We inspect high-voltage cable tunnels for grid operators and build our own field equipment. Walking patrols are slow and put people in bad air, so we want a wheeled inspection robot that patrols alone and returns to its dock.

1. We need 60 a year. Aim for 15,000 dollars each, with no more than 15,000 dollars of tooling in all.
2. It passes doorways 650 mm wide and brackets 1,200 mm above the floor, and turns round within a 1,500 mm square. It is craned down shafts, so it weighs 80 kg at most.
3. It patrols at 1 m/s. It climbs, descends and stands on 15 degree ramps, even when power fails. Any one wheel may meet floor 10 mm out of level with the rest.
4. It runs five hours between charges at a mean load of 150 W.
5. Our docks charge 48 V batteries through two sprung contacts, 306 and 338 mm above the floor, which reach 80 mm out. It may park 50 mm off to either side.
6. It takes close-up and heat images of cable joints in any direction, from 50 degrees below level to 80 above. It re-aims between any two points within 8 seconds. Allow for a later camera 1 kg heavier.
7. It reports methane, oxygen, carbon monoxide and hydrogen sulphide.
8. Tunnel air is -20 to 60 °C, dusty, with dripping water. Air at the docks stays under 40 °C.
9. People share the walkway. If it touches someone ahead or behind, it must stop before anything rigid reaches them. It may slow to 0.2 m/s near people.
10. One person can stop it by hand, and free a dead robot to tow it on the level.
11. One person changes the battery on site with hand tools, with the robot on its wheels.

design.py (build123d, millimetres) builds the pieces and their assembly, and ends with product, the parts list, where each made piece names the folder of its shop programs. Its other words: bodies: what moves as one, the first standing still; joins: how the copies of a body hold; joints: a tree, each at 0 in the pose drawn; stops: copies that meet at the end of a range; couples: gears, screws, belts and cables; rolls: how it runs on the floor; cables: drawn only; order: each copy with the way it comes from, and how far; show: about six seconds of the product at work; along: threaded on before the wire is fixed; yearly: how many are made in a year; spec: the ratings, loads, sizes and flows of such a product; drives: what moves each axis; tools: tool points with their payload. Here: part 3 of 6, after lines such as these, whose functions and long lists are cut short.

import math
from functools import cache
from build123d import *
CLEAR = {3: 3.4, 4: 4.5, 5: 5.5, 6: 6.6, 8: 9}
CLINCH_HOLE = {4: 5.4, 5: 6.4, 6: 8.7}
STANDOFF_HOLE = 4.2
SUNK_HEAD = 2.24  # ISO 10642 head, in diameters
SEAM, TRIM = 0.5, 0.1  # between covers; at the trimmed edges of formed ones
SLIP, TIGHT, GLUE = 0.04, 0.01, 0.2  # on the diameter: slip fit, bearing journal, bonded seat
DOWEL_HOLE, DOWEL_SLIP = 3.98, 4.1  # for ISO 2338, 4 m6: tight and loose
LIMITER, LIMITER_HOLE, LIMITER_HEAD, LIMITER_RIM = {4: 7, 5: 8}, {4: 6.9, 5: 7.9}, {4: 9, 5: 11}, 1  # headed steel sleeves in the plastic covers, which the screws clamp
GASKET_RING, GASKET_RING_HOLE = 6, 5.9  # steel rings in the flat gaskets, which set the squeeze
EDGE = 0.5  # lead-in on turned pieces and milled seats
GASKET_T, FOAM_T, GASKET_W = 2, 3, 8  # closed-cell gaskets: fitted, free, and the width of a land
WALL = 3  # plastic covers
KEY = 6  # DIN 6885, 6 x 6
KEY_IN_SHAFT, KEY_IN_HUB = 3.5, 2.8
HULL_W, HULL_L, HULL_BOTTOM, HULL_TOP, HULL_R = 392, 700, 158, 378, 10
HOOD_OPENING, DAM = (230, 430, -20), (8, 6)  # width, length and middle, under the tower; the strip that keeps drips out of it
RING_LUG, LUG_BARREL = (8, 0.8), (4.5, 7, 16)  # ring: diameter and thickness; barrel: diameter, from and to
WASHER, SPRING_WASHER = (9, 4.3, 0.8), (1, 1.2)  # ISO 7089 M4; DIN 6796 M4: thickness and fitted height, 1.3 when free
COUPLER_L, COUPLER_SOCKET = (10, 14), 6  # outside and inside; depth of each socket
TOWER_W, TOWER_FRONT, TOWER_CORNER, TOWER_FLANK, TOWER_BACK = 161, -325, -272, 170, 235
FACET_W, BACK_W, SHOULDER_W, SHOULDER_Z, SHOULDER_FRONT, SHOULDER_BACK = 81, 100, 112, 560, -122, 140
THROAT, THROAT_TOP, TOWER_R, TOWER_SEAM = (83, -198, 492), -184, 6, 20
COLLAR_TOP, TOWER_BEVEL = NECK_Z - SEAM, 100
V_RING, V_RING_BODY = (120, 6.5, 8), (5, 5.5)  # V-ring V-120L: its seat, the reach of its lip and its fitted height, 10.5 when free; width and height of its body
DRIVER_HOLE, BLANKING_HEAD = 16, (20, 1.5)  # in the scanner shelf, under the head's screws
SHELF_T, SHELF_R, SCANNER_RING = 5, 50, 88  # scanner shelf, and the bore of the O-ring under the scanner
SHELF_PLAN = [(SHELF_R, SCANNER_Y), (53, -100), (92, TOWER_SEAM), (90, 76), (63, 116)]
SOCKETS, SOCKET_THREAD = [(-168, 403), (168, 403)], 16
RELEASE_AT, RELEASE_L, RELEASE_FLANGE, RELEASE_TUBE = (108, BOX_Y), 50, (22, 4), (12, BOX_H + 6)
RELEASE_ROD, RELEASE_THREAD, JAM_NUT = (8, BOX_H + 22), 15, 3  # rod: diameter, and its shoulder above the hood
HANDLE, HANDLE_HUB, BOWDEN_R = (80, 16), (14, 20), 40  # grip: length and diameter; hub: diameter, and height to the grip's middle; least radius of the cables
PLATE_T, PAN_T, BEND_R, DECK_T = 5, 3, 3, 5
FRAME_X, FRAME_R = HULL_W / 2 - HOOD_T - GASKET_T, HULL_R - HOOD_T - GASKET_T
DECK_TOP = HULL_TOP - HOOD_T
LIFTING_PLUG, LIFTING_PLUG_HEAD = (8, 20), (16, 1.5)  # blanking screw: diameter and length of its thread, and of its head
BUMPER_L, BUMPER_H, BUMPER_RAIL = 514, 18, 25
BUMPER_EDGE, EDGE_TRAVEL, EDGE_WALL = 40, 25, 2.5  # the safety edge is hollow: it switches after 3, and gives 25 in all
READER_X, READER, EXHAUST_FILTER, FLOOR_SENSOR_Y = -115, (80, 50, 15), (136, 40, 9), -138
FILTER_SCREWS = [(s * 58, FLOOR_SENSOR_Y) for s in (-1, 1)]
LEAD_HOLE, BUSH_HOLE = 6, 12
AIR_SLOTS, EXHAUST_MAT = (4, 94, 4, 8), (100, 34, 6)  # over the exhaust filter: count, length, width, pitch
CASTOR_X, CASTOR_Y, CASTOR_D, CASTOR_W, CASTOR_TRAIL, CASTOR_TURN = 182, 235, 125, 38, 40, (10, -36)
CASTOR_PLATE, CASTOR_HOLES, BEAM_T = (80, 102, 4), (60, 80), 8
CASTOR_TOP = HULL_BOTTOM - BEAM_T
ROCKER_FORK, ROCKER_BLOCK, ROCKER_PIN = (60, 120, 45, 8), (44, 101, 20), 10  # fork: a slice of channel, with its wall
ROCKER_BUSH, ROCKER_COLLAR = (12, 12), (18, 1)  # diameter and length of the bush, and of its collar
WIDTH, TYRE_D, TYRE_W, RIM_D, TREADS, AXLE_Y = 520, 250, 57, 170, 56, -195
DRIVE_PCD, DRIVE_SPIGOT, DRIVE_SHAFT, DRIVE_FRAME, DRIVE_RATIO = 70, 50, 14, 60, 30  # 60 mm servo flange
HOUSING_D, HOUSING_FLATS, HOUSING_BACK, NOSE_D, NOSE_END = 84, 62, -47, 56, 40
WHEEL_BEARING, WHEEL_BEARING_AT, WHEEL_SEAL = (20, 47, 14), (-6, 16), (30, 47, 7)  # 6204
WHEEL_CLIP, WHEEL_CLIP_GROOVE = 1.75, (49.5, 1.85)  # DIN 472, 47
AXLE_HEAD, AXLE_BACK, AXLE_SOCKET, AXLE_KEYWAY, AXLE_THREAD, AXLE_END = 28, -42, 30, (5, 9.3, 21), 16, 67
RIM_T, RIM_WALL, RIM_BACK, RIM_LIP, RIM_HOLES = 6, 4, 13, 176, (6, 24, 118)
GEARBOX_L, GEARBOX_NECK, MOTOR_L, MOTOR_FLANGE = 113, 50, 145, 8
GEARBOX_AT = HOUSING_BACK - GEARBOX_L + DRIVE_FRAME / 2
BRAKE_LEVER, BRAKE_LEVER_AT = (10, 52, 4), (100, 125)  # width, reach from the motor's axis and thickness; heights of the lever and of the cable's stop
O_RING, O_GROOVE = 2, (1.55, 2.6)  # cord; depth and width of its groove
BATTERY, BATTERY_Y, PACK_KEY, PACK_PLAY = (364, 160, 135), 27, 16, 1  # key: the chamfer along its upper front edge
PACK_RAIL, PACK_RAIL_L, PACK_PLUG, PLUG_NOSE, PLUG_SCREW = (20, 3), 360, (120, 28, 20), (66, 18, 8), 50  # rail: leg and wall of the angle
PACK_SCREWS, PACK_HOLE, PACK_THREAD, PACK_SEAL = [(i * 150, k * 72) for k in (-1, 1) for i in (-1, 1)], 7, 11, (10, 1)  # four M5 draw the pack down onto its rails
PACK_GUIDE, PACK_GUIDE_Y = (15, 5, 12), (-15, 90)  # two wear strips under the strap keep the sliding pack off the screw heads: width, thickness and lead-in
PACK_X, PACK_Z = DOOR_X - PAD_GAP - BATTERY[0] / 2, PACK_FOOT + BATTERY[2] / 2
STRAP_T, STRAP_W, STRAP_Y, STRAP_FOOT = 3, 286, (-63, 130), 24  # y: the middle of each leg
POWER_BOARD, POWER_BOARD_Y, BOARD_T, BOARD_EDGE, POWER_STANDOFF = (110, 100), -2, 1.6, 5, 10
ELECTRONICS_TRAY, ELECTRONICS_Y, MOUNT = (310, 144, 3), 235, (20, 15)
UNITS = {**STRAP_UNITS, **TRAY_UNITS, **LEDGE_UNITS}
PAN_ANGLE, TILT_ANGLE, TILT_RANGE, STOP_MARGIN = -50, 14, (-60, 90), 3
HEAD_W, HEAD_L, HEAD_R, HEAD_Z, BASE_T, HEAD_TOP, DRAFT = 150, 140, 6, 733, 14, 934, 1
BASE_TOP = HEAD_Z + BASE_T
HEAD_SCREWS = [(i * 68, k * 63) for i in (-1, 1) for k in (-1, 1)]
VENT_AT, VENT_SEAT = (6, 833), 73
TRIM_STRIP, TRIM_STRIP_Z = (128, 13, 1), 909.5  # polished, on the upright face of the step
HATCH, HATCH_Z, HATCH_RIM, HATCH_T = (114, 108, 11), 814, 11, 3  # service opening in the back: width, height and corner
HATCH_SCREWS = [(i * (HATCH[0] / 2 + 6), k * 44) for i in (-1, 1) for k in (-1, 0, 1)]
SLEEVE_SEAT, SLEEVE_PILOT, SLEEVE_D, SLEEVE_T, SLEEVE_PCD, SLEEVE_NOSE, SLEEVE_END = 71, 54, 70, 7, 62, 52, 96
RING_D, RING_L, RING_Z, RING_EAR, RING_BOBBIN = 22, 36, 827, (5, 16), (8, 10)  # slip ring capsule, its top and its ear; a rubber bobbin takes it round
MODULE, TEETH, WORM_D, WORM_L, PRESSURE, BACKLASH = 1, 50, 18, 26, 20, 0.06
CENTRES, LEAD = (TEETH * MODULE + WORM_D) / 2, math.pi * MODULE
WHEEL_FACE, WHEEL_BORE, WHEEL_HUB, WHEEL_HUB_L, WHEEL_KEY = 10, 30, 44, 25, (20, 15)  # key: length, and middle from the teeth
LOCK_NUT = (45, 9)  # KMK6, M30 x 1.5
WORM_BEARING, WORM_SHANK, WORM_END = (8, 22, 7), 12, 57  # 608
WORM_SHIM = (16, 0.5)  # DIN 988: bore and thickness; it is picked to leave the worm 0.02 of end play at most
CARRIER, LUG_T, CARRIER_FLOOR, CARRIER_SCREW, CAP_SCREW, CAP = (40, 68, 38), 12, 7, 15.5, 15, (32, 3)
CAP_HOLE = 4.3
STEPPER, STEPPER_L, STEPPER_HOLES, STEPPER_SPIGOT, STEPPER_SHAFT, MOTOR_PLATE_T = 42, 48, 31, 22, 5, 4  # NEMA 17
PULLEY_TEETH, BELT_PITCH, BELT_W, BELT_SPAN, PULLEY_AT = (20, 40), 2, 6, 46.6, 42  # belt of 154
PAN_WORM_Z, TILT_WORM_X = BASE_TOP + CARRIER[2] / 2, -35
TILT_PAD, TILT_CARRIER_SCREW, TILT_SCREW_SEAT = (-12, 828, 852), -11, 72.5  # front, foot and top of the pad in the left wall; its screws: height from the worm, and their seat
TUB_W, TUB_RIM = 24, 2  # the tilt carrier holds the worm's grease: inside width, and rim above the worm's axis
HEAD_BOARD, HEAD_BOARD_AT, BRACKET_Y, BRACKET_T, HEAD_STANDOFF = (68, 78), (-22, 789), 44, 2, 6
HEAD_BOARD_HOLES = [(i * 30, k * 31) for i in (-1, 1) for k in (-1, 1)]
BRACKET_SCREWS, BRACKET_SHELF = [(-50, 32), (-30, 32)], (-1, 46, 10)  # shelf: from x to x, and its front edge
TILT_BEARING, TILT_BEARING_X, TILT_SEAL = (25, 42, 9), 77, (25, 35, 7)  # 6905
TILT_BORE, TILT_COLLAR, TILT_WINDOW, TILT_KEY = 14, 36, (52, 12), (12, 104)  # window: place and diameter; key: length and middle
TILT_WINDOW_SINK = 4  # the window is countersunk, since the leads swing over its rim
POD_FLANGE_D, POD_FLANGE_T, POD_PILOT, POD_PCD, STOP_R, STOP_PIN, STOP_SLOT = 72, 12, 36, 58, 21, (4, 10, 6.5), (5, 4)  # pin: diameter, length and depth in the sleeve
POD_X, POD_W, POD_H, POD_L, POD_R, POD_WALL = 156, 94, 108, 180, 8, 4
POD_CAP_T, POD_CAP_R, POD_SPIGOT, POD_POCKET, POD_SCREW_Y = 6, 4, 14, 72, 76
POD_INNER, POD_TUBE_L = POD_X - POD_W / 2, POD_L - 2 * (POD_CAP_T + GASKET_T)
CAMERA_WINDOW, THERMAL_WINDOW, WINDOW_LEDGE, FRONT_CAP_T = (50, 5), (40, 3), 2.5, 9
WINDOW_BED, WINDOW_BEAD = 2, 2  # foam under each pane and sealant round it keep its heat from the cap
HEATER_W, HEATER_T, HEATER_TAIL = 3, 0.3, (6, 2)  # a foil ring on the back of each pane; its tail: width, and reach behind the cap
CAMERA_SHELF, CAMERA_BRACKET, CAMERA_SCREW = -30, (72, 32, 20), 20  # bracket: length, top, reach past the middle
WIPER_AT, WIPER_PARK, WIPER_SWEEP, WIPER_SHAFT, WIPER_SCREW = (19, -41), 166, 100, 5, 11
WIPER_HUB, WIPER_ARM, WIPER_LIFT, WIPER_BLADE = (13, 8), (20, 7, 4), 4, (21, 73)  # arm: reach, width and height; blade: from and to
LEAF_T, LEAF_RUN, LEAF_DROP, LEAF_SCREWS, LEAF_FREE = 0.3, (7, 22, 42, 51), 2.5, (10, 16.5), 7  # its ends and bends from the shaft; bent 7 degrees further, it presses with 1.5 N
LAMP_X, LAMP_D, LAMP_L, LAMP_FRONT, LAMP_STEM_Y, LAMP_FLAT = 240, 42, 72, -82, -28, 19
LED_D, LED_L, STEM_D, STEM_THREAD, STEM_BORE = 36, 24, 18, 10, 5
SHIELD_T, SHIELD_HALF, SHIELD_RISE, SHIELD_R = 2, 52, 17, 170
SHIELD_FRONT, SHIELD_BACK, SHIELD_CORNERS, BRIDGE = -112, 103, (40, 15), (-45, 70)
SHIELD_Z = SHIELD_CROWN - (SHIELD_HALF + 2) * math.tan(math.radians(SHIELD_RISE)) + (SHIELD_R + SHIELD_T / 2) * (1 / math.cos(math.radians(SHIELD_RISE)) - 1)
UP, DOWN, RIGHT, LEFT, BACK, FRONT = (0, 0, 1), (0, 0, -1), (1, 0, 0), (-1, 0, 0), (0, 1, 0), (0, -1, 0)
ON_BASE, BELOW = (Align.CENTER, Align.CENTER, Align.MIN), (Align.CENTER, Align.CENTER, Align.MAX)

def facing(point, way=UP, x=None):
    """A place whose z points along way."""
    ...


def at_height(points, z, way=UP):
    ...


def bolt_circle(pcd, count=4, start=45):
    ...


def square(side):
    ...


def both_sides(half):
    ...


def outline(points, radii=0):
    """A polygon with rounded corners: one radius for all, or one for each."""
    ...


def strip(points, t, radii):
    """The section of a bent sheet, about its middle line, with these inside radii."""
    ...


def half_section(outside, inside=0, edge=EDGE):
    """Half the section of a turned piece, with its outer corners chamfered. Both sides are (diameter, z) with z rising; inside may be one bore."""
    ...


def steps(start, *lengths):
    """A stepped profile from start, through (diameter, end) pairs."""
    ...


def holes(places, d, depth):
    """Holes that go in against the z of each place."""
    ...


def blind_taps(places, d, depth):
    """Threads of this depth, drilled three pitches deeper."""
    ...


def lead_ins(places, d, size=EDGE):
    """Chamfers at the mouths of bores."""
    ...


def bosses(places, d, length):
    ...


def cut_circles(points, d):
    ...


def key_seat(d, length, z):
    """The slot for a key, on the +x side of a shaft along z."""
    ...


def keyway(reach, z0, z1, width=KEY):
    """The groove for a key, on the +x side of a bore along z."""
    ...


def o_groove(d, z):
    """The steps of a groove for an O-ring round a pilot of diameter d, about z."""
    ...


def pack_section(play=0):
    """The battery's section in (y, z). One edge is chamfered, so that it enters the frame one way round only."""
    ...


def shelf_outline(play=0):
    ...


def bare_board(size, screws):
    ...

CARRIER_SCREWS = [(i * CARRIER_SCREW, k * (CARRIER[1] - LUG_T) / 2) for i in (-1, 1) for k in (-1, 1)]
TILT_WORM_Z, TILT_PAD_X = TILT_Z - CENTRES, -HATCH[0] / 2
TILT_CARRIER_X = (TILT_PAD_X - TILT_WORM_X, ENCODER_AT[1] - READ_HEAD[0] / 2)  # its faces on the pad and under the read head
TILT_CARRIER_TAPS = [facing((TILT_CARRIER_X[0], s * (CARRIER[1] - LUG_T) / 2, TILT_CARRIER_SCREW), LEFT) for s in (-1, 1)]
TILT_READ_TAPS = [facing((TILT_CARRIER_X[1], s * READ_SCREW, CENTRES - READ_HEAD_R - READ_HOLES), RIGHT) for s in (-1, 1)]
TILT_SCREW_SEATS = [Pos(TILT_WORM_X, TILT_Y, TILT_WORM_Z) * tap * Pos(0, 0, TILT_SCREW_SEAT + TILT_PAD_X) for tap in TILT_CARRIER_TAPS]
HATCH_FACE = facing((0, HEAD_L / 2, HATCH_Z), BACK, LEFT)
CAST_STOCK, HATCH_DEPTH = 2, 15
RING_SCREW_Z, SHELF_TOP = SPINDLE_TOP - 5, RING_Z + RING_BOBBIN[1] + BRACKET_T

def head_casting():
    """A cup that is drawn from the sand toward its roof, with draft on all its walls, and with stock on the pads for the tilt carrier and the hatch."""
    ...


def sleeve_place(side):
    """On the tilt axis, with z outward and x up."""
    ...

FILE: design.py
@cache
def make_head_housing():
    cup, room = head_casting()
    with BuildPart() as housing:
        add(cup)
        split(bisect_by=Plane.XY.offset(BASE_TOP))
        add(room, mode=Mode.SUBTRACT)
        blind_taps(at_height(HEAD_SCREWS, BASE_TOP, DOWN), 4, 9)
        for side in (-1, 1):
            seat = sleeve_place(side) * Pos(0, 0, SLEEVE_SEAT)
            holes([seat * Pos(0, 0, 5)], SLEEVE_D + 2, 5)
            holes([seat], SLEEVE_PILOT, 12)
            lead_ins([seat], SLEEVE_PILOT, 2 * EDGE)
            holes([seat * Pos(*p) for p in bolt_circle(SLEEVE_PCD)], 4, 10)
        holes([facing((VENT_SEAT + 3, *VENT_AT), RIGHT)], 10, 3)
        holes([facing((VENT_SEAT, *VENT_AT), RIGHT)], 5, 10)
        split(bisect_by=Plane(HATCH_FACE), keep=Keep.BOTTOM)
        with BuildSketch(Plane(HATCH_FACE)):
            RectangleRounded(*HATCH)
        extrude(amount=-HATCH_DEPTH, mode=Mode.SUBTRACT)
        blind_taps([HATCH_FACE * Pos(*p) for p in HATCH_SCREWS], 4, 8.5)
        with Locations((TILT_PAD_X, *TILT_PAD[:2])):
            Box(CAST_STOCK, HEAD_L / 2 - TILT_PAD[0], TILT_PAD[2] - TILT_PAD[1], align=Align.MIN, mode=Mode.SUBTRACT)
        holes([seat * Pos(0, 0, 3) for seat in TILT_SCREW_SEATS], 12, 3)
        holes(TILT_SCREW_SEATS, CLEAR[5] + SEAM, TILT_SCREW_SEAT + TILT_PAD_X)
    return housing.part


def hatch_blank(hole):
    with BuildSketch() as blank:
        RectangleRounded(HATCH[0] + 2 * HATCH_RIM, HATCH[1] + 2 * HATCH_RIM, HATCH[2])
        cut_circles(HATCH_SCREWS, hole)
    return blank.sketch


def make_head_cover():
    """Behind it lie all the head's plugs, the pan belt and both worms."""
    with BuildPart() as cover:
        extrude(hatch_blank(CLEAR[4]), HATCH_T)
    return cover.part


def make_head_gasket():
    with BuildPart() as gasket:
        with BuildSketch():
            add(hatch_blank(GASKET_RING_HOLE))
            RectangleRounded(*HATCH, mode=Mode.SUBTRACT)
        extrude(amount=FOAM_T)
    return gasket.part


def make_trim_strip():
    with BuildPart() as trim:
        with BuildSketch():
            RectangleRounded(*TRIM_STRIP[:2], 1)
        extrude(amount=TRIM_STRIP[2])
    return trim.part


# ---------------------------------------------------------------- worm drives

WORM_SHOULDER, WORM_JOURNAL = CARRIER[1] / 2 - WORM_BEARING[2], WORM_BEARING[0] + TIGHT / 2
WORM_PROFILE = ([*steps(-CARRIER[1] / 2, (WORM_JOURNAL, WORM_SHIM[1] - WORM_SHOULDER), (WORM_SHANK, -WORM_L / 2 - 1)), (WORM_SHANK + 2, -WORM_L / 2), *steps(-WORM_L / 2, (WORM_D + 2 * MODULE, WORM_L / 2)), (WORM_SHANK + 2, WORM_L / 2),
                 *steps(WORM_L / 2 + 1, (WORM_SHANK, WORM_SHOULDER), (WORM_JOURNAL, CARRIER[1] / 2), (WORM_BEARING[0] - SLIP, WORM_END))], 0)
WORM_ROOT = LEAD / 2 - 2.5 * MODULE * math.tan(math.radians(PRESSURE))  # width of the groove's floor
WORM_FLAT = (0.7, PULLEY_AT + BELT_W + 1)  # depth and start
WHEEL_PROFILE = steps(-WHEEL_FACE / 2 - WHEEL_HUB_L, (WHEEL_HUB, -WHEEL_FACE / 2), ((TEETH + 2) * MODULE, WHEEL_FACE / 2)), WHEEL_BORE


@cache
def make_worm():
    """Right-handed. Its lead angle of 3.2 degrees holds the head without a brake."""
    root, depth, slope = WORM_D / 2 - 1.25 * MODULE, 2.5 * MODULE, math.tan(math.radians(PRESSURE))
    groove = Plane.XZ * outline([(root, -WORM_ROOT / 2), (root + depth, -WORM_ROOT / 2 - depth * slope), (root + depth, WORM_ROOT / 2 + depth * slope), (root, WORM_ROOT / 2)])
    turn = Solid.sweep(groove, Edge.make_helix(LEAD, LEAD, WORM_D / 2), is_frenet=True)
    turns = math.ceil(WORM_L / 2 / LEAD + 0.5)
    with BuildPart() as worm:
        revolve(Rot(0, 0, 90) * half_section(*WORM_PROFILE), Axis.Z)
        for k in range(-turns, turns):
            add(Pos(0, 0, k * LEAD) * turn, mode=Mode.SUBTRACT, clean=False)
        with Locations((WORM_BEARING[0] / 2 - WORM_FLAT[0], 0, WORM_FLAT[1])):
            Box(WORM_SHANK, WORM_SHANK, WORM_END, align=(Align.MIN, Align.CENTER, Align.MIN), mode=Mode.SUBTRACT)
    return worm.part


def wheel_flank(reach, z, side):
    """The radius and angle, from the middle of a gap, at which the wheel meets that point of the worm's flank which lies so far from the worm's axis in the plane z."""
    pitch, slope, r = TEETH * MODULE / 2, math.tan(math.radians(PRESSURE)), math.hypot(reach, z)
    along = side * (LEAD / 4 + BACKLASH / 2 - (r - WORM_D / 2) * slope) + MODULE / 2 * math.atan2(z, reach)
    contact = (reach - WORM_D / 2) / (side * slope * reach / r + MODULE / 2 * z / r**2)
    return math.hypot(CENTRES - reach, contact), math.atan2(contact, CENTRES - reach) - (contact - along) / pitch


def tooth_gap(z):
    """The room that the worm needs between two teeth in the plane z."""
    tip, rim = math.sqrt((WORM_D / 2 + 1.25 * MODULE) ** 2 - z**2), WORM_D / 2 - 1.1 * MODULE
    flanks = [[(CENTRES - tip, wheel_flank(tip, z, s)[1]), wheel_flank((tip + rim) / 2, z, s), wheel_flank(rim, z, s)] for s in (-1, 1)]
    low, high = ([(r * math.cos(a), r * math.sin(a)) for r, a in flank] for flank in flanks)
    with BuildSketch(Plane.XY.offset(z)) as gap:
        with BuildLine():
            ThreePointArc(*low)
            Line(low[2], high[2])
            ThreePointArc(*high[::-1])
            Line(high[0], low[0])
        make_face()
    return gap.sketch.face()


def throated_gap():
    with BuildPart() as gap:
        loft([tooth_gap(k * (WHEEL_FACE + EDGE) / 6) for k in range(-3, 4)])
    return gap.part


@cache
def make_worm_wheel():
    """Its throated teeth wrap round the worm, and touch it along a line."""
    gap = throated_gap()
    with BuildPart() as wheel:
        revolve(half_section(*WHEEL_PROFILE), Axis.Z)
        with PolarLocations(0, TEETH, 180 / TEETH):
            add(gap, mode=Mode.SUBTRACT, clean=False)
        keyway(WHEEL_BORE / 2 + KEY_IN_HUB, -WHEEL_FACE / 2 - WHEEL_HUB_L, WHEEL_FACE / 2)
    return wheel.part


def bearing_lugs():
    """The seats of the worm's bearings along y, and the threads for the plates that close them."""
    holes([facing((0, CARRIER[1] / 2, 0), BACK)], WORM_BEARING[1], CARRIER[1])
    lead_ins([facing((0, s * CARRIER[1] / 2, 0), (0, s, 0)) for s in (-1, 1)], WORM_BEARING[1])
    blind_taps([facing((0, s * CARRIER[1] / 2, z), (0, s, 0)) for s in (-1, 1) for z in (-CAP_SCREW, CAP_SCREW)], 4, 8.2)


def make_worm_carrier():
    """Two lugs with the pan worm's bearings. The wheel meets the worm from -x, and the holes' play sets the backlash."""
    width, length, height = CARRIER
    with BuildPart() as carrier:
        Box(width, length, height)
        with Locations((0, 0, CARRIER_FLOOR - height / 2)):
            Box(width, length - 2 * LUG_T, height, align=ON_BASE, mode=Mode.SUBTRACT)
        holes([facing((-CENTRES, 0, height / 2))], 2 * (CENTRES - 7), height)
        holes(at_height(CARRIER_SCREWS, height / 2), CLEAR[4], height)
        bearing_lugs()
    return carrier.part


def make_tilt_carrier():
    """A tub round the tilt worm. It is screwed to the housing that carries the wheel; the play of those screws sets the backlash while the housing lies open."""
    (left, right), (_, length, height) = TILT_CARRIER_X, CARRIER
    with BuildPart() as carrier:
        with Locations(((left + right) / 2, 0, 0)):
            Box(right - left, length, height)
        with Locations((0, 0, TUB_RIM)):
            Box(HEAD_W, length - 2 * LUG_T, height, align=ON_BASE, mode=Mode.SUBTRACT)
        with BuildSketch(Plane.XY.offset(CARRIER_FLOOR - height / 2)):
            RectangleRounded(TUB_W, length - 2 * LUG_T, 6)
        extrude(amount=height, mode=Mode.SUBTRACT)
        bearing_lugs()
        blind_taps(TILT_CARRIER_TAPS, 5, 10)
        holes(TILT_READ_TAPS, 3, right - TUB_W / 2)
    return carrier.part


def make_motor_plate():
    """Keeps the worm's near bearing, and carries the stepper in slots that tighten the belt."""
    with BuildPart() as plate:
        with BuildSketch():
            low, high = SEAM - CARRIER[2] / 2 - 0.3, BELT_SPAN + STEPPER / 2
            add(outline(both_sides([(STEPPER / 2, low), (STEPPER / 2, high)]), 3))
            cut_circles([(0, 0)], WORM_BEARING[1] - 5)
            cut_circles([(0, s * CAP_SCREW) for s in (-1, 1)], CAP_HOLE)
            with Locations((0, BELT_SPAN)):
                SlotCenterToCenter(2, STEPPER_SPIGOT + SEAM, rotation=90, mode=Mode.SUBTRACT)
                with Locations(*square(STEPPER_HOLES)):
                    SlotCenterToCenter(2, CLEAR[3], rotation=90, mode=Mode.SUBTRACT)
        extrude(amount=MOTOR_PLATE_T)
    return plate.part


def make_bearing_cap():
    with BuildPart() as cap:
        with BuildSketch():
            RectangleRounded(CAP[0], CARRIER[2] - 0.4, 4)
            cut_circles([(0, 0)], WORM_BEARING[1] - 5)
            cut_circles([(0, s * CAP_SCREW) for s in (-1, 1)], CAP_HOLE)
        extrude(amount=CAP[1])
    return cap.part


def make_board_bracket():
    """Holds the head board toward the hatch. Its shelf carries the video coupler, and the bobbin that takes the slip ring round."""
    (x, z), (left, right, front) = HEAD_BOARD_AT, BRACKET_SHELF
    web, foot, shelf, edge = BRACKET_Y - BRACKET_T / 2, BASE_TOP + BRACKET_T / 2, SHELF_TOP - BRACKET_T / 2, HEAD_BOARD[0] / 2 + 1
    with BuildPart() as bracket:
        extrude(Plane.YZ.offset(x - edge) * strip([(BRACKET_Y - 19, foot), (web, foot), (web, shelf), (front, shelf)], BRACKET_T, BRACKET_T), right - x + edge, dir=RIGHT)
        with Locations((BRACKET_SCREWS[1][0] + 8, 0, BASE_TOP)):  # clears the pan wheel
            Box(HEAD_W, HEAD_L, 2 * BRACKET_T + 1, align=(Align.MIN, Align.CENTER, Align.MIN), mode=Mode.SUBTRACT)
        with Locations((x + edge, BRACKET_Y - 2 * BRACKET_T - 1, BASE_TOP)):  # the pan belt
            Box(HEAD_W, HEAD_L, HEAD_W, align=Align.MIN, mode=Mode.SUBTRACT)
        with Locations((left, 0, z + HEAD_BOARD[1] / 2)):  # the tilt carrier
            Box(HEAD_W, HEAD_L, HEAD_W, align=(Align.MAX, Align.CENTER, Align.MIN), mode=Mode.SUBTRACT)
        holes(at_height(BRACKET_SCREWS, BASE_TOP + BRACKET_T), CLEAR[4], BRACKET_T)
        holes([facing((*RING_EAR, SHELF_TOP))], CLEAR[3], BRACKET_T)
        holes([facing((x + i, BRACKET_Y, z + k), BACK) for i, k in HEAD_BOARD_HOLES], STANDOFF_HOLE, BRACKET_T)
    return bracket.part


def make_head_board():
    with BuildPart() as board:
        extrude(bare_board(HEAD_BOARD, HEAD_BOARD_HOLES), BOARD_T)
    return board.part


# ---------------------------------------------------------------- tilt shaft, along z

TILT_END, TILT_NUT = POD_INNER + POD_WALL + BRACKET_T - EDGE, TILT_WORM_X - WHEEL_FACE / 2
PILOT_DEPTH, POD_RING_SEAT = POD_WALL - O_GROOVE[1], TILT_BEARING[0] + 2 * O_GROOVE[0]
POD_FLANGE_END = POD_INNER + PILOT_DEPTH - 0.1
TILT_SHOULDER = TILT_WORM_X + WHEEL_FACE / 2 + WHEEL_HUB_L
TILT_SEAT = TILT_BEARING_X + TILT_BEARING[2]
TILT_PROFILE = (steps(-TILT_END, (TILT_BEARING[0] - SLIP, -TILT_SEAT), (TILT_BEARING[0] + TIGHT, -TILT_BEARING_X), (WHEEL_BORE - 2.4, TILT_NUT - LOCK_NUT[1] - 2), (WHEEL_BORE - SLIP, TILT_NUT), (WHEEL_BORE - 2.4, TILT_NUT + 3),
                      (WHEEL_BORE - SLIP, TILT_SHOULDER), (TILT_COLLAR, TILT_SHOULDER + 5), (WHEEL_BORE - 2.4, TILT_BEARING_X), (TILT_BEARING[0] + TIGHT, TILT_SEAT), (TILT_BEARING[0] - SLIP, TILT_END)), TILT_BORE)
SLEEVE_PROFILE = (steps(SLEEVE_SEAT - 7, *o_groove(SLEEVE_PILOT, SLEEVE_SEAT - 3), (SLEEVE_PILOT - SLIP, SLEEVE_SEAT), (SLEEVE_D, SLEEVE_SEAT + SLEEVE_T), (SLEEVE_NOSE, SLEEVE_END)),
                  steps(SLEEVE_SEAT - 7, (TILT_BEARING[1], TILT_SEAT + 0.1), (TILT_SEAL[1], SLEEVE_END)))
POD_FLANGE_PROFILE = steps(POD_INNER - POD_FLANGE_T, (POD_FLANGE_D, POD_INNER), (POD_PILOT - SLIP, POD_FLANGE_END)), TILT_BEARING[0]

STOP_MIDDLE, STOP_SWING = sum(TILT_RANGE) / 2, (TILT_RANGE[1] - TILT_RANGE[0]) / 2 + STOP_MARGIN
POD_SET_SCREW = POD_INNER - POD_FLANGE_T / 2


def make_tilt_shaft():
    """The pods' leads enter by the window and leave at both ends."""
    with BuildPart() as shaft:
        revolve(half_section(*TILT_PROFILE), Axis.Z)
        key_seat(WHEEL_BORE, WHEEL_KEY[0], TILT_WORM_X + WHEEL_KEY[1])
        for s in (-1, 1):
            key_seat(TILT_BEARING[0], TILT_KEY[0], s * TILT_KEY[1])
        window = [facing((-WHEEL_BORE / 2, 0, TILT_WINDOW[0]), LEFT)]
        holes(window, TILT_WINDOW[1], WHEEL_BORE / 2)
        lead_ins(window, TILT_WINDOW[1], TILT_WINDOW_SINK)
    return shaft.part


def make_tilt_sleeve():
    """Closes one side of the housing, with a bearing, a lip seal and the stop pin (one hole for each side)."""
    with BuildPart() as sleeve:
        revolve(half_section(*SLEEVE_PROFILE), Axis.Z)
        holes(at_height(bolt_circle(SLEEVE_PCD), SLEEVE_SEAT + SLEEVE_T), CLEAR[4], SLEEVE_T)
        holes([Rot(0, 0, s * STOP_MIDDLE) * Pos(STOP_R, 0, SLEEVE_END) for s in (-1, 1)], DOWEL_HOLE, STOP_PIN[2] + 1)
    return sleeve.part


def make_pod_flange():
    """The arc slot and the sleeve's pin are the tilt's hard stops."""
    back = POD_INNER - POD_FLANGE_T
    screws = at_height(bolt_circle(POD_PCD), back, DOWN)
    with BuildPart() as flange:
        revolve(half_section(*POD_FLANGE_PROFILE), Axis.Z)
        keyway(TILT_BEARING[0] / 2 + KEY_IN_HUB, back, POD_FLANGE_END)
        holes(screws, CLEAR[5], POD_FLANGE_T)
        holes(screws, 9, 5.5)
        with BuildSketch(Plane.XY.offset(back)):
            SlotArc(CenterArc((0, 0), STOP_R, -STOP_SWING, 2 * STOP_SWING, mode=Mode.PRIVATE), STOP_SLOT[0])
        extrude(amount=STOP_SLOT[1], mode=Mode.SUBTRACT)
        holes([facing((-POD_FLANGE_D / 2, 0, POD_SET_SCREW), LEFT)], CLEAR[5], 13)
        holes([facing((-POD_FLANGE_D / 2, 0, POD_SET_SCREW), LEFT)], 5, POD_FLANGE_D / 2)
    return flange.part


# ---------------------------------------------------------------- pods: x outward, y backward, from the pod's middle

POD_MOUTH, MOUTH_DEPTH = (POD_W - 2 * POD_WALL + 1, POD_H - 2 * POD_WALL + 1, POD_R - POD_WALL + 0.5), POD_SPIGOT - GASKET_T + 1  # milled, since the tube's own bore strays
SPIGOT = (POD_MOUTH[0] - 0.3, POD_MOUTH[1] - 0.3, POD_MOUTH[2])
POD_CAP_Y = POD_L / 2 - POD_CAP_T
WIPER_SCREWS = [(WIPER_AT[0] + s * WIPER_SCREW, WIPER_AT[1]) for s in (-1, 1)]
LAMP_PROFILE = ([(LAMP_D - 10, -LAMP_L), *steps(5 - LAMP_L, (LAMP_D, -12), (LAMP_D + 2, 0))], steps(-LAMP_L, (0, LAMP_FRONT - LAMP_STEM_Y - 8), (12, -LED_L - 4), (LED_D + GLUE, 0)))
STEM_L = LAMP_X - LAMP_FLAT - POD_X - POD_W / 2
STEM_PROFILE = steps(-12, (STEM_THREAD, -2), (STEM_THREAD - 1.6, 0), (STEM_D, STEM_L), (STEM_THREAD - 1.6, STEM_L + 2), (STEM_THREAD, STEM_L + 10)), STEM_BORE


def make_pod_body():
    """A length of tube; the left pod's is the same, turned over. Behind the flange's pilot an O-ring seals its wall to the shaft."""
    with BuildPart() as body:
        with BuildSketch(Plane.XZ):
            RectangleRounded(POD_W, POD_H, POD_R)
            offset(amount=-POD_WALL, mode=Mode.SUBTRACT)
        extrude(amount=POD_TUBE_L / 2, both=True)
        with BuildSketch(*[Plane((0, s * POD_TUBE_L / 2, 0), RIGHT, (0, s, 0)) for s in (-1, 1)]):
            RectangleRounded(*POD_MOUTH)
        extrude(amount=-MOUTH_DEPTH, mode=Mode.SUBTRACT)
        holes([facing((-POD_W / 2, 0, 0), LEFT)], POD_PILOT, PILOT_DEPTH)
        holes([facing((-POD_W / 2, 0, 0), LEFT)], POD_RING_SEAT, POD_WALL)
        holes([facing((-POD_W / 2, y, z), LEFT) for y, z in bolt_circle(POD_PCD)], CLEAR[5], POD_WALL)
        holes([facing((POD_W / 2, LAMP_STEM_Y, 0), RIGHT)], STEM_THREAD + GLUE, POD_WALL)
        holes(at_height([(0, s * POD_SCREW_Y) for s in (-1, 1)], POD_H / 2), CLEAR[4], POD_H)
    return body.part


def window_seat(window):
    """Diameter and depth."""
    return window[0] + 2 * WINDOW_BEAD, window[1] + HEATER_T + WINDOW_BED


def pod_cap(window=None):
    """A plate with a hollow spigot, z outward. A heated window is bonded in flush from the front, and touches no metal."""
    with BuildPart() as cap:
        with BuildSketch():
            RectangleRounded(POD_W, POD_H, POD_R)
        extrude(amount=POD_CAP_T)
        fillet(cap.edges().group_by(Axis.Z)[-1], POD_CAP_R)
        with BuildSketch():
            RectangleRounded(*SPIGOT)
        extrude(amount=-POD_SPIGOT)
        chamfer(cap.edges().group_by(Axis.Z)[0], EDGE)
        with BuildSketch(Plane.XY.offset(-POD_SPIGOT)):
            RectangleRounded(POD_POCKET, POD_POCKET, 8)
        extrude(amount=POD_SPIGOT + POD_CAP_T - (FRONT_CAP_T if window else WALL), mode=Mode.SUBTRACT)
        holes([facing((0, s * SPIGOT[1] / 2, POD_SCREW_Y - POD_CAP_Y), (0, s, 0)) for s in (-1, 1)], 4, (SPIGOT[1] - POD_POCKET) / 2)
        if window:
            holes([facing((0, 0, POD_CAP_T))], *window_seat(window))
            holes([facing((0, 0, POD_CAP_T))], window[0] - 2 * WINDOW_LEDGE, FRONT_CAP_T)
    return cap.part


def make_rear_cap():
    with BuildPart() as cap:
        add(pod_cap())
    return cap.part


def make_thermal_cap():
    with BuildPart() as cap:
        add(pod_cap(THERMAL_WINDOW))
    return cap.part


def make_camera_cap():
    with BuildPart() as cap:
        add(pod_cap(CAMERA_WINDOW))
        holes([facing((*WIPER_AT, POD_CAP_T))], WIPER_SHAFT + GLUE, POD_CAP_T + POD_SPIGOT)
        holes([facing((*WIPER_AT, -POD_SPIGOT), DOWN)], WIPER_SHAFT + 2 * O_GROOVE[0] - 0.1, O_GROOVE[1])
        blind_taps(at_height(WIPER_SCREWS, -POD_SPIGOT, DOWN), 3, 7)
    return cap.part


def make_pod_gasket():
    with BuildPart() as gasket:
        with BuildSketch():
            RectangleRounded(POD_W, POD_H, POD_R)
            RectangleRounded(*SPIGOT, mode=Mode.SUBTRACT)
        extrude(amount=FOAM_T)
    return gasket.part


def window_bed(window):
    with BuildSketch() as ring:
        Circle((window_seat(window)[0] - SEAM) / 2)
        cut_circles([(0, 0)], window[0] - 2 * WINDOW_LEDGE)
    return ring.sketch


def make_thermal_window_bed():
    with BuildPart() as bed:
        extrude(window_bed(THERMAL_WINDOW), WINDOW_BED)
    return bed.part


def make_camera_window_bed():
    with BuildPart() as bed:
        extrude(window_bed(CAMERA_WINDOW), WINDOW_BED)
    return bed.part


def make_camera_bracket():
    length, top, reach = CAMERA_BRACKET
    wall, shelf = POD_WALL - POD_W / 2, CAMERA_SHELF - BRACKET_T / 2
    with BuildPart() as bracket:
        extrude(Plane.XZ * strip([(wall + BRACKET_T / 2, top), (wall + BRACKET_T / 2, shelf), (reach, shelf)], BRACKET_T, BRACKET_T), length / 2, both=True)
        holes([facing((wall, 0, 0), LEFT)], TILT_BEARING[0] + SEAM, BRACKET_T)
        holes([facing((wall, y, z), LEFT) for y, z in bolt_circle(POD_PCD)], CLINCH_HOLE[5], BRACKET_T)
        holes(at_height([(0, s * CAMERA_SCREW) for s in (-1, 1)], CAMERA_SHELF), CLEAR[4], BRACKET_T)
    return bracket.part


def make_lamp_body():
    """Along z, with its mouth at 0 and its stem on +x."""
    stem = facing((LAMP_FLAT, 0, LAMP_FRONT - LAMP_STEM_Y), RIGHT)
    with BuildPart() as lamp:
        revolve(half_section(*LAMP_PROFILE), Axis.Z)
        holes([stem * Pos(0, 0, 5)], STEM_D + 2, 5)
        holes([stem], STEM_THREAD, LAMP_FLAT)
    return lamp.part


def make_lamp_stem():
    with BuildPart() as stem:
        revolve(half_section(*STEM_PROFILE), Axis.Z)
    return stem.part


def make_wiper_arm():
    """Along x from its shaft, with z away from the glass."""
    (hub_d, hub_h), (reach, width, height) = WIPER_HUB, WIPER_ARM
    with BuildPart() as arm:
        Cylinder(hub_d / 2, hub_h, align=ON_BASE)
        with BuildSketch():
            with Locations((reach / 2 - width / 4, 0)):
                SlotOverall(reach + width / 2, width)
        extrude(amount=height)
        fillet([e for e in arm.edges().filter_by(Axis.Z) if 1 < e.center().X < hub_d / 2 - 0.1 and e.length < hub_h], 4)
        holes([facing((0, 0, hub_h))], WIPER_SHAFT, hub_h)
        holes([facing((-hub_d / 2, 0, hub_h / 2), LEFT)], 3, hub_d / 2)
        holes([facing((x, 0, height)) for x in LEAF_SCREWS], 3, height)
    return arm.part


def make_wiper_leaf():
    """A leaf spring from the arm to the middle of the blade."""
    top = WIPER_ARM[2] + LEAF_T / 2
    with BuildPart() as leaf:
        extrude(Plane.XZ * strip(list(zip(LEAF_RUN, (top, top, top - LEAF_DROP, top - LEAF_DROP))), LEAF_T, 1.2), WIPER_ARM[1] / 2, both=True)
        holes([facing((x, 0, top + LEAF_T / 2)) for x in LEAF_SCREWS], CLEAR[3], LEAF_T)
    return leaf.part


def shield_plan():
    shade = [(POD_X - SHIELD_HALF, SHIELD_FRONT), (POD_X + SHIELD_HALF, SHIELD_FRONT), (POD_X + SHIELD_HALF, SHIELD_BACK), (POD_X - SHIELD_HALF, SHIELD_BACK)]
    plan = [(shade[0][0], BRIDGE[0]), *shade, (shade[0][0], BRIDGE[1])]
    corners = [0, *[r for r in SHIELD_CORNERS for _ in range(2)], 0]
    return outline(both_sides(plan), corners + corners[::-1])


def make_sun_shield():
    """One sheet: a crowned shade over each pod, and a flat bridge between them. Its cut edge is square to the sheet."""
    flat, foot = SHIELD_Z + SHIELD_T / 2, SHIELD_HALF + 2
    half = [(POD_X + foot, flat), (POD_X, flat + foot * math.tan(math.radians(SHIELD_RISE))), (POD_X - foot, flat)]
    with BuildPart() as form:
        extrude(Plane.XZ * strip(both_sides(half), SHIELD_T, [SHIELD_R, BEND_R, BEND_R, SHIELD_R]), POD_L, both=True)
        extrude(shield_plan(), POD_H, mode=Mode.INTERSECT)
    with BuildPart() as shield:
        thicken(form.faces().filter_by(lambda face: face.normal_at().Z < -0.5), -SHIELD_T)
        holes(at_height([(i * POD_X, k * POD_SCREW_Y) for i in (-1, 1) for k in (-1, 1)], POD_H), CLEAR[4], POD_H)
    return shield.part


# ---------------------------------------------------------------- standard parts

def tube(outer, inner, z0, z1):
    with BuildPart() as part:
        revolve(half_section(steps(z0, (outer, z1)), inner, 0), Axis.Z)
    return part.part


def hex_socket(across, top, depth):
    with BuildSketch(Plane.XY.offset(top)) as socket:
        RegularPolygon(across / 2, 6, major_radius=False)
    extrude(socket.sketch, -depth, mode=Mode.SUBTRACT)


KEY_SIZE = {3: 2.5, 4: 3, 5: 4, 6: 5, 8: 6}


def make_cap_screw(d, length):  # ISO 4762
    with BuildPart() as screw:
        revolve(half_section(steps(-length, (d, 0), ({3: 5.5, 4: 7, 5: 8.5, 6: 10}[d], d)), 0, 0.4), Axis.Z)
        hex_socket(KEY_SIZE[d], d, 0.55 * d)
    return screw.part


def make_button_screw(d, length):  # ISO 7380
    head, high = {3: 5.7, 4: 7.6, 5: 9.5, 6: 10.5, 8: 14}[d], 0.55 * d
    with BuildPart() as screw:
        revolve(half_section([*steps(-length, (d, 0), (head, 0.15 * high)), (0.9 * head, 0.4 * high), (0.7 * head, 0.75 * high), (0.4 * head, high)], 0, 0), Axis.Z)
        hex_socket(0.62 * d, high, 0.6 * high)
    return screw.part


def make_sunk_screw(d, length):  # ISO 10642
    with BuildPart() as screw:
        revolve(half_section([*steps(-length, (d, (1 - SUNK_HEAD) * d / 2)), (SUNK_HEAD * d, 0)], 0, 0), Axis.Z)
        hex_socket(0.62 * d, 0, 0.4 * d)
    return screw.part


def make_set_screw(d, length):  # ISO 4026
    with BuildPart() as screw:
        revolve(half_section(steps(-length, (d, 0)), 0, 0.4), Axis.Z)
        hex_socket(d / 2, 0, d / 2)
    return screw.part


def make_nut(d, across, high):
    with BuildPart() as nut:
        with BuildSketch():
            RegularPolygon(across / 2, 6, major_radius=False)
            cut_circles([(0, 0)], d)
        extrude(amount=high)
    return nut.part


def make_clinch_nut(d):
    body, high = {4: (7.9, 2), 5: (8.7, 2), 6: (11, 4)}[d]
    with BuildPart() as nut:
        revolve(half_section(steps(-0.9, (CLINCH_HOLE[d], 0), (body, high)), d, 0), Axis.Z)
    return nut.part


def make_key(length):  # DIN 6885 A, standing on its seat along x
    with BuildPart() as key:
        with BuildSketch():
            SlotOverall(length, KEY)
        extrude(amount=KEY)
    return key.part


def make_bearing_ring(size, outer):
    bore, outside, width = size
    between = bore + 0.32 * (outside - bore)
    with BuildPart() as ring:
        revolve(half_section(steps(0, (outside if outer else between, width)), between + 0.1 if outer else bore, 0.3), Axis.Z)
    return ring.part


def make_lip_seal(size):
    shaft, outside, width = size
    with BuildPart() as seal:
        revolve(Plane.XZ * outline([(outside / 2, 0), (outside / 2, width), (shaft / 2 + 1, width), (shaft / 2, 2), (shaft / 2, 1.5), (shaft / 2 + 2, 1.5), (shaft / 2 + 2.2, width - 1.5), (outside / 2 - 1.5, width - 1.5), (outside / 2 - 1.5, 0)]), Axis.Z)
    return seal.part


def make_o_ring(bore):
    with BuildPart() as ring:
        Torus((bore + O_RING) / 2, O_RING / 2)
    return ring.part


def make_circlip():
    with BuildPart() as clip:
        add(tube(WHEEL_CLIP_GROOVE[0], WHEEL_BEARING[1] - 4.5, 0, WHEEL_CLIP))
        keyway(WHEEL_BEARING[1], 0, WHEEL_CLIP, 10)
    return clip.part


def make_lock_nut():
    with BuildPart() as nut:
        add(tube(LOCK_NUT[0], WHEEL_BORE, 0, LOCK_NUT[1]))
        with PolarLocations(LOCK_NUT[0] / 2, 4):
            Box(4, 5, LOCK_NUT[1], align=ON_BASE, mode=Mode.SUBTRACT)
    return nut.part


def make_limiter(d, length):
    """Its head lies on the plastic, at z = 0."""
    with BuildPart() as limiter:
        revolve(half_section(steps(-length, (LIMITER[d], 0), (LIMITER_HEAD[d], LIMITER_RIM)), CLEAR[d], 0), Axis.Z)
    return limiter.part


def make_lifting_plug():
    with BuildPart() as plug:
        revolve(half_section(steps(-LIFTING_PLUG[1], (LIFTING_PLUG[0], 0), LIFTING_PLUG_HEAD)), Axis.Z)
        hex_socket(4, LIFTING_PLUG_HEAD[1], 4)
    return plug.part


def make_rocker_pin():  # ISO 7379
    with BuildPart() as pin:
        revolve(half_section(steps(-ROCKER_FORK[1] - 13, (8, -ROCKER_FORK[1]), (ROCKER_PIN - SLIP, 0), (16, 7))), Axis.Z)
        hex_socket(5, 7, 4)
    return pin.part


def make_rocker_bush():
    with BuildPart() as bush:
        revolve(half_section(steps(ROCKER_COLLAR[1] - ROCKER_BUSH[1], (ROCKER_BUSH[0] + SLIP, 0), ROCKER_COLLAR), ROCKER_PIN + SLIP, 0), Axis.Z)
    return bush.part


def make_coupler():
    """Goes through the hood, with a keyed socket at each end."""
    out, back = COUPLER_L
    with BuildPart() as coupler:
        revolve(half_section(steps(-back, (SOCKET_THREAD, out)), steps(-back, (12, COUPLER_SOCKET - back), (0, out - COUPLER_SOCKET), (12, out))), Axis.Z)
        add(make_nut(SOCKET_THREAD - 1, 20, 3))
        with Locations((0, 6, -back + 1)):
            Box(2, 2, out + back - 2, align=ON_BASE)
    return coupler.part


def make_cable_bush(length=PAN_T):
    """Slit, so that it goes round a lead whose plug has passed the hole."""
    with BuildPart() as bush:
        revolve(half_section(steps(-length, (BUSH_HOLE, 0), (BUSH_HOLE + 4, 1.5)), LEAD_HOLE - 2), Axis.Z)
        keyway(BUSH_HOLE, -length, 1.5, TRIM)
    return bush.part


def make_hood_dam():
    with BuildPart() as dam:
        with BuildSketch():
            for more, mode in ((1 + DAM[0], Mode.ADD), (1, Mode.SUBTRACT)):
                RectangleRounded(HOOD_OPENING[0] + 2 * more, HOOD_OPENING[1] + 2 * more, 20 + more, mode=mode)
        extrude(amount=DAM[1])
    return dam.part


def make_shell_seal():
    """Round the edge of an end frame."""
    with BuildPart() as seal:
        extrude(strip(both_sides([(FRAME_X + FOAM_T / 2, z) for z in (HULL_BOTTOM, DECK_TOP - GASKET_T + FOAM_T / 2)]), FOAM_T, FRAME_R), PLATE_T)
    return seal.part


def make_shelf_seal():
    """Round the edge of the scanner shelf."""
    with BuildPart() as seal:
        extrude(shelf_outline((GASKET_T + FOAM_T) / 2) - shelf_outline((GASKET_T - FOAM_T) / 2), SHELF_T, dir=DOWN)
    return seal.part


def make_tower_seal():
    """In the seam between the tower's halves, from the hood up to the shelf's seal."""
    upright, top = SHOULDER_W - WALL / 2, COLLAR_TOP - WALL / 2
    line = [(TOWER_W - WALL / 2, HULL_TOP + SEAM), (upright, SHOULDER_Z), (upright, top), (SHELF_PLAN[2][0] + (GASKET_T + FOAM_T) / 2, top)]
    with BuildPart() as seal:
        extrude(Plane.XZ * strip(line, WALL, TOWER_R - WALL), FOAM_T / 2, both=True)
    return seal.part


def make_window_seal(window):
    return tube(window_seat(window)[0], window[0], -WINDOW_BEAD, 0)


def make_window_heater(window):
    """It sticks on the pane's back; z = 0 is the pane's face. Its tail passes the cap's opening at the top."""
    (d, t), (width, reach) = window, HEATER_TAIL
    bore = d - 2 * HEATER_W
    with BuildPart() as heater:
        add(tube(bore + 2 * HEATER_T, bore, -FRONT_CAP_T - reach, -t))
        Box(width, d, d, align=(Align.CENTER, Align.MIN, Align.MAX), mode=Mode.INTERSECT)
        add(tube(d, bore, -t - HEATER_T, -t))
    return heater.part


def make_v_ring():
    """Its bore, 108 when free, is stretched onto the neck's rim. It is drawn 0.5 into the rim, and its greased lip 0.3 into the head's base, which it presses on."""
    (seat, reach, high), (width, body) = V_RING, V_RING_BODY
    side = [(-0.5, 0), (width, 0), (width, body - 1), (1.5, body - 0.8), (reach, high - 0.5), (reach - 0.4, high + 0.3), (-0.5, body)]
    with BuildPart() as ring:
        revolve(Plane.XZ * outline([(seat / 2 + x, z) for x, z in side]), Axis.Z)
    return ring.part


def make_grommet(hole, length, bore=0):
    """Its head lies on the wall, at z = 0, and its bead springs out behind it. Without a bore it is a blanking plug."""
    with BuildPart() as grommet:
        revolve(half_section([(hole - 1, -length - 2), (hole + 1, -length), *steps(-length, (hole + GLUE, 0), BLANKING_HEAD)], bore, 0), Axis.Z)
    return grommet.part


def make_ring_lug():
    """Its barrel lies along x."""
    (ring, t), (barrel, start, end) = RING_LUG, LUG_BARREL
    with BuildPart() as lug:
        with BuildSketch():
            Circle(ring / 2)
            Rectangle(end, barrel - 1, align=(Align.MIN, Align.CENTER))
            cut_circles([(0, 0)], WASHER[1])
        extrude(amount=t)
        bosses([facing((end, 0, (barrel + t) / 2), RIGHT)], barrel, end - start)
    return lug.part


def make_spring_washer():
    (outer, bore, _), (t, high) = WASHER, SPRING_WASHER
    with BuildPart() as washer:
        revolve(Plane.XZ * outline([(outer / 2, 0), (outer / 2, t), (bore / 2 + EDGE, high), (bore / 2, high), (bore / 2, high - t), (outer / 2 - EDGE, 0)]), Axis.Z)
    return washer.part


# ---------------------------------------------------------------- bought units of the chassis

def make_tyre():
    """Solid rubber, with a centre rib and two rows of slanted blocks."""
    r, half, seat = TYRE_D / 2, TYRE_W / 2, RIM_D / 2 + GLUE / 2
    side = [(seat, half - 5), (RIM_LIP / 2 + SEAM, half - 5), (RIM_LIP / 2 + SEAM, half - 2), (r - 22, half), (r - 1.5, half - 1), (r, 8), (r - 3, 8), (r - 3, 5), (r, 5)]
    radii = [0, 0, 0, 40, 7, 0, 0, 0, 0]
    with BuildPart() as tyre:
        revolve(Plane.XZ * outline([*side, *[(x, -z) for x, z in reversed(side)]], radii + radii[::-1]), Axis.Z)
        with Locations(*[Rot(0, 0, (k + s / 4) * 360 / TREADS) * Pos(r, 0, s * 20) * Rot(s * 24, 0, 0) for s in (-1, 1) for k in range(TREADS)]):
            Box(8, 3.5, 22, mode=Mode.SUBTRACT)
    return tyre.part


MOTOR_SEAT, BRAKE_CABLE = facing((0, GEARBOX_NECK, GEARBOX_AT), BACK), (0, 5 - BRAKE_LEVER[1], BRAKE_LEVER_AT[1])


def shaft_key(start):
    """The 5 x 5 key with which a 14 shaft is sold."""
    with Locations((0, 0, start)):
        Box(DRIVE_SHAFT / 2 + 2, AXLE_KEYWAY[0], AXLE_KEYWAY[2] - 2, align=(Align.MIN, Align.CENTER, Align.MIN))


def make_gearbox():
    with BuildPart() as case:
        with BuildSketch(Plane.XY.offset(HOUSING_BACK)):
            RectangleRounded(DRIVE_FRAME, DRIVE_FRAME, 4)
        extrude(amount=-14)
        bosses([facing((0, 0, HOUSING_BACK + 3))], DRIVE_SPIGOT - SLIP, 3)
        bosses([facing((0, 0, HOUSING_BACK))], DRIVE_FRAME - 2, GEARBOX_L - DRIVE_FRAME)
        with Locations((0, 0, GEARBOX_AT)):
            Box(DRIVE_FRAME, DRIVE_FRAME, DRIVE_FRAME)
        bosses([MOTOR_SEAT], DRIVE_FRAME - 4, GEARBOX_NECK)
        with BuildSketch(Plane(MOTOR_SEAT)):
            RectangleRounded(DRIVE_FRAME, DRIVE_FRAME, 4)
        extrude(amount=-10)
        holes([facing((0, 0, HOUSING_BACK + 3))], DRIVE_SHAFT + 0.1, HOUSING_BACK + 3 - GEARBOX_AT + 8)
        holes([facing((0, 0, HOUSING_BACK - 10))], 36.1, 20.1)
        holes([MOTOR_SEAT], DRIVE_SPIGOT, 3.5)
        holes([MOTOR_SEAT], 24.1, GEARBOX_NECK - 7.9)
        holes([MOTOR_SEAT * Pos(0, 0, -15.95)], 40.1, 12.1)
        holes(at_height(bolt_circle(DRIVE_PCD), HOUSING_BACK), 5, 10)
        holes([MOTOR_SEAT * Pos(*p) for p in bolt_circle(DRIVE_PCD)], 5, 10)
    return case.part


def make_gearbox_output():
    with BuildPart() as shaft:
        revolve(half_section(steps(GEARBOX_AT - 4, (DRIVE_SHAFT, HOUSING_BACK - 30.05), (36, HOUSING_BACK - 10.05), (DRIVE_SHAFT, AXLE_BACK + AXLE_SOCKET - 4))), Axis.Z)
        shaft_key(AXLE_BACK + 1)
    return shaft.part


def make_gearbox_input():
    with BuildPart() as hub:
        revolve(half_section(steps(8 - GEARBOX_NECK, (24, -28), (40, -16), (24, -5)), steps(8 - GEARBOX_NECK, (0, -31), (DRIVE_SHAFT, -5))), Axis.Z)
        keyway(AXLE_KEYWAY[1], -31, -5, AXLE_KEYWAY[0])
    return hub.part


def make_wheel_motor():  # stator, brake and encoder in one case
    screws = bolt_circle(DRIVE_PCD)
    with BuildPart() as motor:
        with BuildSketch():
            RectangleRounded(DRIVE_FRAME, DRIVE_FRAME, 4)
            cut_circles(screws, CLEAR[5])
        extrude(amount=MOTOR_FLANGE)
        with BuildSketch(Plane.XY.offset(MOTOR_FLANGE)):
            Rectangle(DRIVE_FRAME, DRIVE_FRAME)
            chamfer(vertices(), 19)
        extrude(amount=MOTOR_L - MOTOR_FLANGE - 25)
        bosses([facing((0, 0, MOTOR_L))], DRIVE_FRAME - 6, 25)
        bosses(at_height([(-13, 0), (13, 0)], MOTOR_L + 10), 16, 10)  # power and encoder sockets
        with Locations(*[(0, 0, z) for z in BRAKE_LEVER_AT]):  # the brake's release lever, and the stop of its Bowden cable
            Box(*BRAKE_LEVER, align=(Align.CENTER, Align.MAX, Align.MAX))
        bosses([facing(BRAKE_CABLE)], 2, BRAKE_LEVER_AT[1] - BRAKE_LEVER_AT[0])
        bosses([facing((0, 0, 0))], DRIVE_SPIGOT - SLIP, 3)
        holes([facing((0, 0, -3), DOWN)], DRIVE_SHAFT + 0.1, MOTOR_L - 12)
        holes([facing((0, 0, 65.05))], 31, 45.1)
    return motor.part


def make_wheel_rotor():
    with BuildPart() as rotor:
        revolve(half_section(steps(-30, (DRIVE_SHAFT, 20), (30, 65), (DRIVE_SHAFT, MOTOR_L - 17))), Axis.Z)
        shaft_key(-28)
    return rotor.part


def make_brake_release():
    """Its flange lies on the hood, at z = 0, and its guide tube passes the rear box."""
    with BuildPart() as barrel:
        revolve(half_section(steps(-RELEASE_L, (SOCKET_THREAD, 0), RELEASE_FLANGE, RELEASE_TUBE)), Axis.Z)
    return barrel.part


def make_release_rod():
    with BuildPart() as rod:
        revolve(half_section(steps(RELEASE_TUBE[1], RELEASE_ROD, (6, RELEASE_ROD[1] + RELEASE_THREAD))), Axis.Z)
    return rod.part


def make_release_handle():
    """Pulled up from behind the robot, it opens both brakes and breaks the stop circuit. Let go, it springs back; a quarter turn latches it for towing on the level."""
    (length, d), (hub_d, high) = HANDLE, HANDLE_HUB
    with BuildPart() as handle:
        with Locations((0, 0, high)):
            Cylinder(d / 2, length, rotation=(90, 0, 90))
        fillet(handle.edges().filter_by(GeomType.CIRCLE), 5)
        Cylinder(hub_d / 2, high, align=ON_BASE)
        holes([facing((0, 0, 0), DOWN)], 6, RELEASE_THREAD)
    return handle.part


CASTOR_AXLE = Pos(0, CASTOR_TRAIL, CASTOR_D / 2 - CASTOR_TOP) * Rot(0, 90, 0)
CASTOR_BOLTS = [(i * CASTOR_HOLES[0] / 2, k * CASTOR_HOLES[1] / 2) for i in (-1, 1) for k in (-1, 1)]


def make_castor_plate():
    with BuildPart() as plate:
        with BuildSketch():
            RectangleRounded(*CASTOR_PLATE[:2], 8)
            cut_circles(CASTOR_BOLTS, CLEAR[8])
        extrude(amount=-CASTOR_PLATE[2])
        revolve(half_section(steps(-22, (30, -19.05), (16, -12.95), (64, -CASTOR_PLATE[2]))), Axis.Z)
    return plate.part


def make_castor_fork():
    low = CASTOR_D / 2 - CASTOR_TOP
    with BuildPart() as fork:
        leg = outline([(-24, -19), (24, -19), (CASTOR_TRAIL + 22, low - 13), (CASTOR_TRAIL - 8, low - 13)], [0, 0, 12, 12])
        for s in (-1, 1):
            extrude(Plane.YZ.offset(s * (CASTOR_W / 2 + 1.6)) * leg, 1.5, both=True)
        add(tube(68, 16.1, -19, -13))
        revolve(CASTOR_AXLE * half_section(steps(-CASTOR_W / 2 - 8, (18, -CASTOR_W / 2 - 1), (12, CASTOR_W / 2 + 1), (18, CASTOR_W / 2 + 8))), Axis((0, CASTOR_TRAIL, low), RIGHT))
    return fork.part


def make_castor_wheel():
    r, half = CASTOR_D / 2, CASTOR_W / 2
    side, radii = [(6.05, half), (16, half), (20, half - 9), (r - 24, half - 9), (r - 20, half), (r, half)], [0, 0, 0, 0, 0, 11]
    with BuildPart() as wheel:
        revolve(Plane.XZ * outline([*side, *[(x, -z) for x, z in reversed(side)]], radii + radii[::-1]), Axis.Z)
    return wheel.part


def make_bumper_edge():
    back, front, low = BUMPER_EDGE - EDGE_WALL - EDGE_TRAVEL, BUMPER_EDGE - EDGE_WALL, EDGE_WALL - BUMPER_H
    with BuildPart() as edge:
        extrude(Plane.YZ * outline([(0, 0), (0, -BUMPER_H), (BUMPER_EDGE, -BUMPER_H), (BUMPER_EDGE, 0)], [0, 0, 7, 7]), BUMPER_L / 2, both=True)
        extrude(Plane.YZ * outline([(back, -EDGE_WALL), (back, low), (front, low), (front, -EDGE_WALL)], 7 - EDGE_WALL), BUMPER_L / 2 - EDGE_WALL, both=True, mode=Mode.SUBTRACT)
    return edge.part


def make_case(size, screws=(), d=4, depth=6.5, radius=3):
    """A boxed unit that stands on z = 0, with holes from below."""
    with BuildPart() as case:
        with BuildSketch():
            RectangleRounded(*size[:2], radius)
        extrude(amount=size[2])
        if screws:
            holes(at_height(screws, 0, DOWN), d, depth)
    return case.part


def along_y(pitch):
    return [(0, -pitch / 2), (0, pitch / 2)]


def along_x(pitch):
    return [(-pitch / 2, 0), (pitch / 2, 0)]


def make_unit(name):
    """A unit of the electrics: cooling fins on the larger ones, and keyed sockets at both ends of its top."""
    (width, length, height), _, pitch = UNITS[name]
    with BuildPart() as unit:
        add(make_case((width, length, height), along_y(pitch)))
        with Locations(*[(0, s * (length / 2 - 8), height) for s in (-1, 1)]):
            Box(width - 12, 10, 6, align=BELOW, mode=Mode.SUBTRACT)
        if name in ("Servo driver", "Converter", "Computer"):
            with Locations((0, 0, height)):
                with GridLocations(8, 0, width // 8 - 1, 1):
                    Box(5, length - 32, 8, align=BELOW, mode=Mode.SUBTRACT)
    return unit.part


PACK_INSERTS = [(x - PACK_X, y) for x, y in PACK_SCREWS]


def make_battery():
    """Along x, about its middle. The socket for power, charge and CAN is in its left end, the handle in its right. Heater mats and insulation lie round its cells."""
    with BuildPart() as pack:
        extrude(Plane.YZ * pack_section(), BATTERY[0] / 2, both=True)
        chamfer(pack.edges().group_by(Axis.X)[0], 2)
        with Locations(facing((-BATTERY[0] / 2, 0, 0), LEFT)):
            Box(*[size + SEAM for size in PLUG_NOSE], align=BELOW, mode=Mode.SUBTRACT)
        with Locations(facing((BATTERY[0] / 2, 0, 0), RIGHT)):
            Box(100, 70, 30, align=BELOW, mode=Mode.SUBTRACT)
            Box(100, 16, 10, align=BELOW)
        holes(at_height(PACK_INSERTS, -BATTERY[2] / 2, DOWN), 5, PACK_THREAD)
    return pack.part


def make_battery_guide():
    (width, t, lead_in), half = PACK_GUIDE, STRAP_W / 2
    with BuildPart() as guide:
        extrude(Plane.XZ * outline(both_sides([(half - lead_in, -t), (half, -1), (half, 0)])), width / 2, both=True)
    return guide.part


def make_battery_plug():
    """A drawer connector. Its nose floats, and finds the pack's socket by its taper."""
    with BuildPart() as plug:
        add(make_case(PACK_PLUG, along_x(2 * PLUG_SCREW)))
        with Locations((0, 0, PACK_PLUG[2])):
            Box(*PLUG_NOSE, align=ON_BASE)
        chamfer(plug.edges().group_by(Axis.Z)[-1], 2)
    return plug.part

def make_exhaust_filter():
    """A grille round a mat, under the floor's slots."""
    count, length, width, pitch = AIR_SLOTS
    with BuildPart() as grille:
        add(make_case(EXHAUST_FILTER, [(x, 0) for x, _ in FILTER_SCREWS], CLEAR[4], EXHAUST_FILTER[2]))
        Box(*EXHAUST_MAT, align=ON_BASE, mode=Mode.SUBTRACT)
        with GridLocations(0, pitch, 1, count):
            Box(length, width, EXHAUST_FILTER[2], align=ON_BASE, mode=Mode.SUBTRACT)
    return grille.part


def make_rubber_mount():
    with BuildPart() as mount:
        add(tube(MOUNT[0], 0, 0, MOUNT[1]))
        holes([facing((0, 0, 0), DOWN), facing((0, 0, MOUNT[1]))], 4, 6.5)
    return mount.part
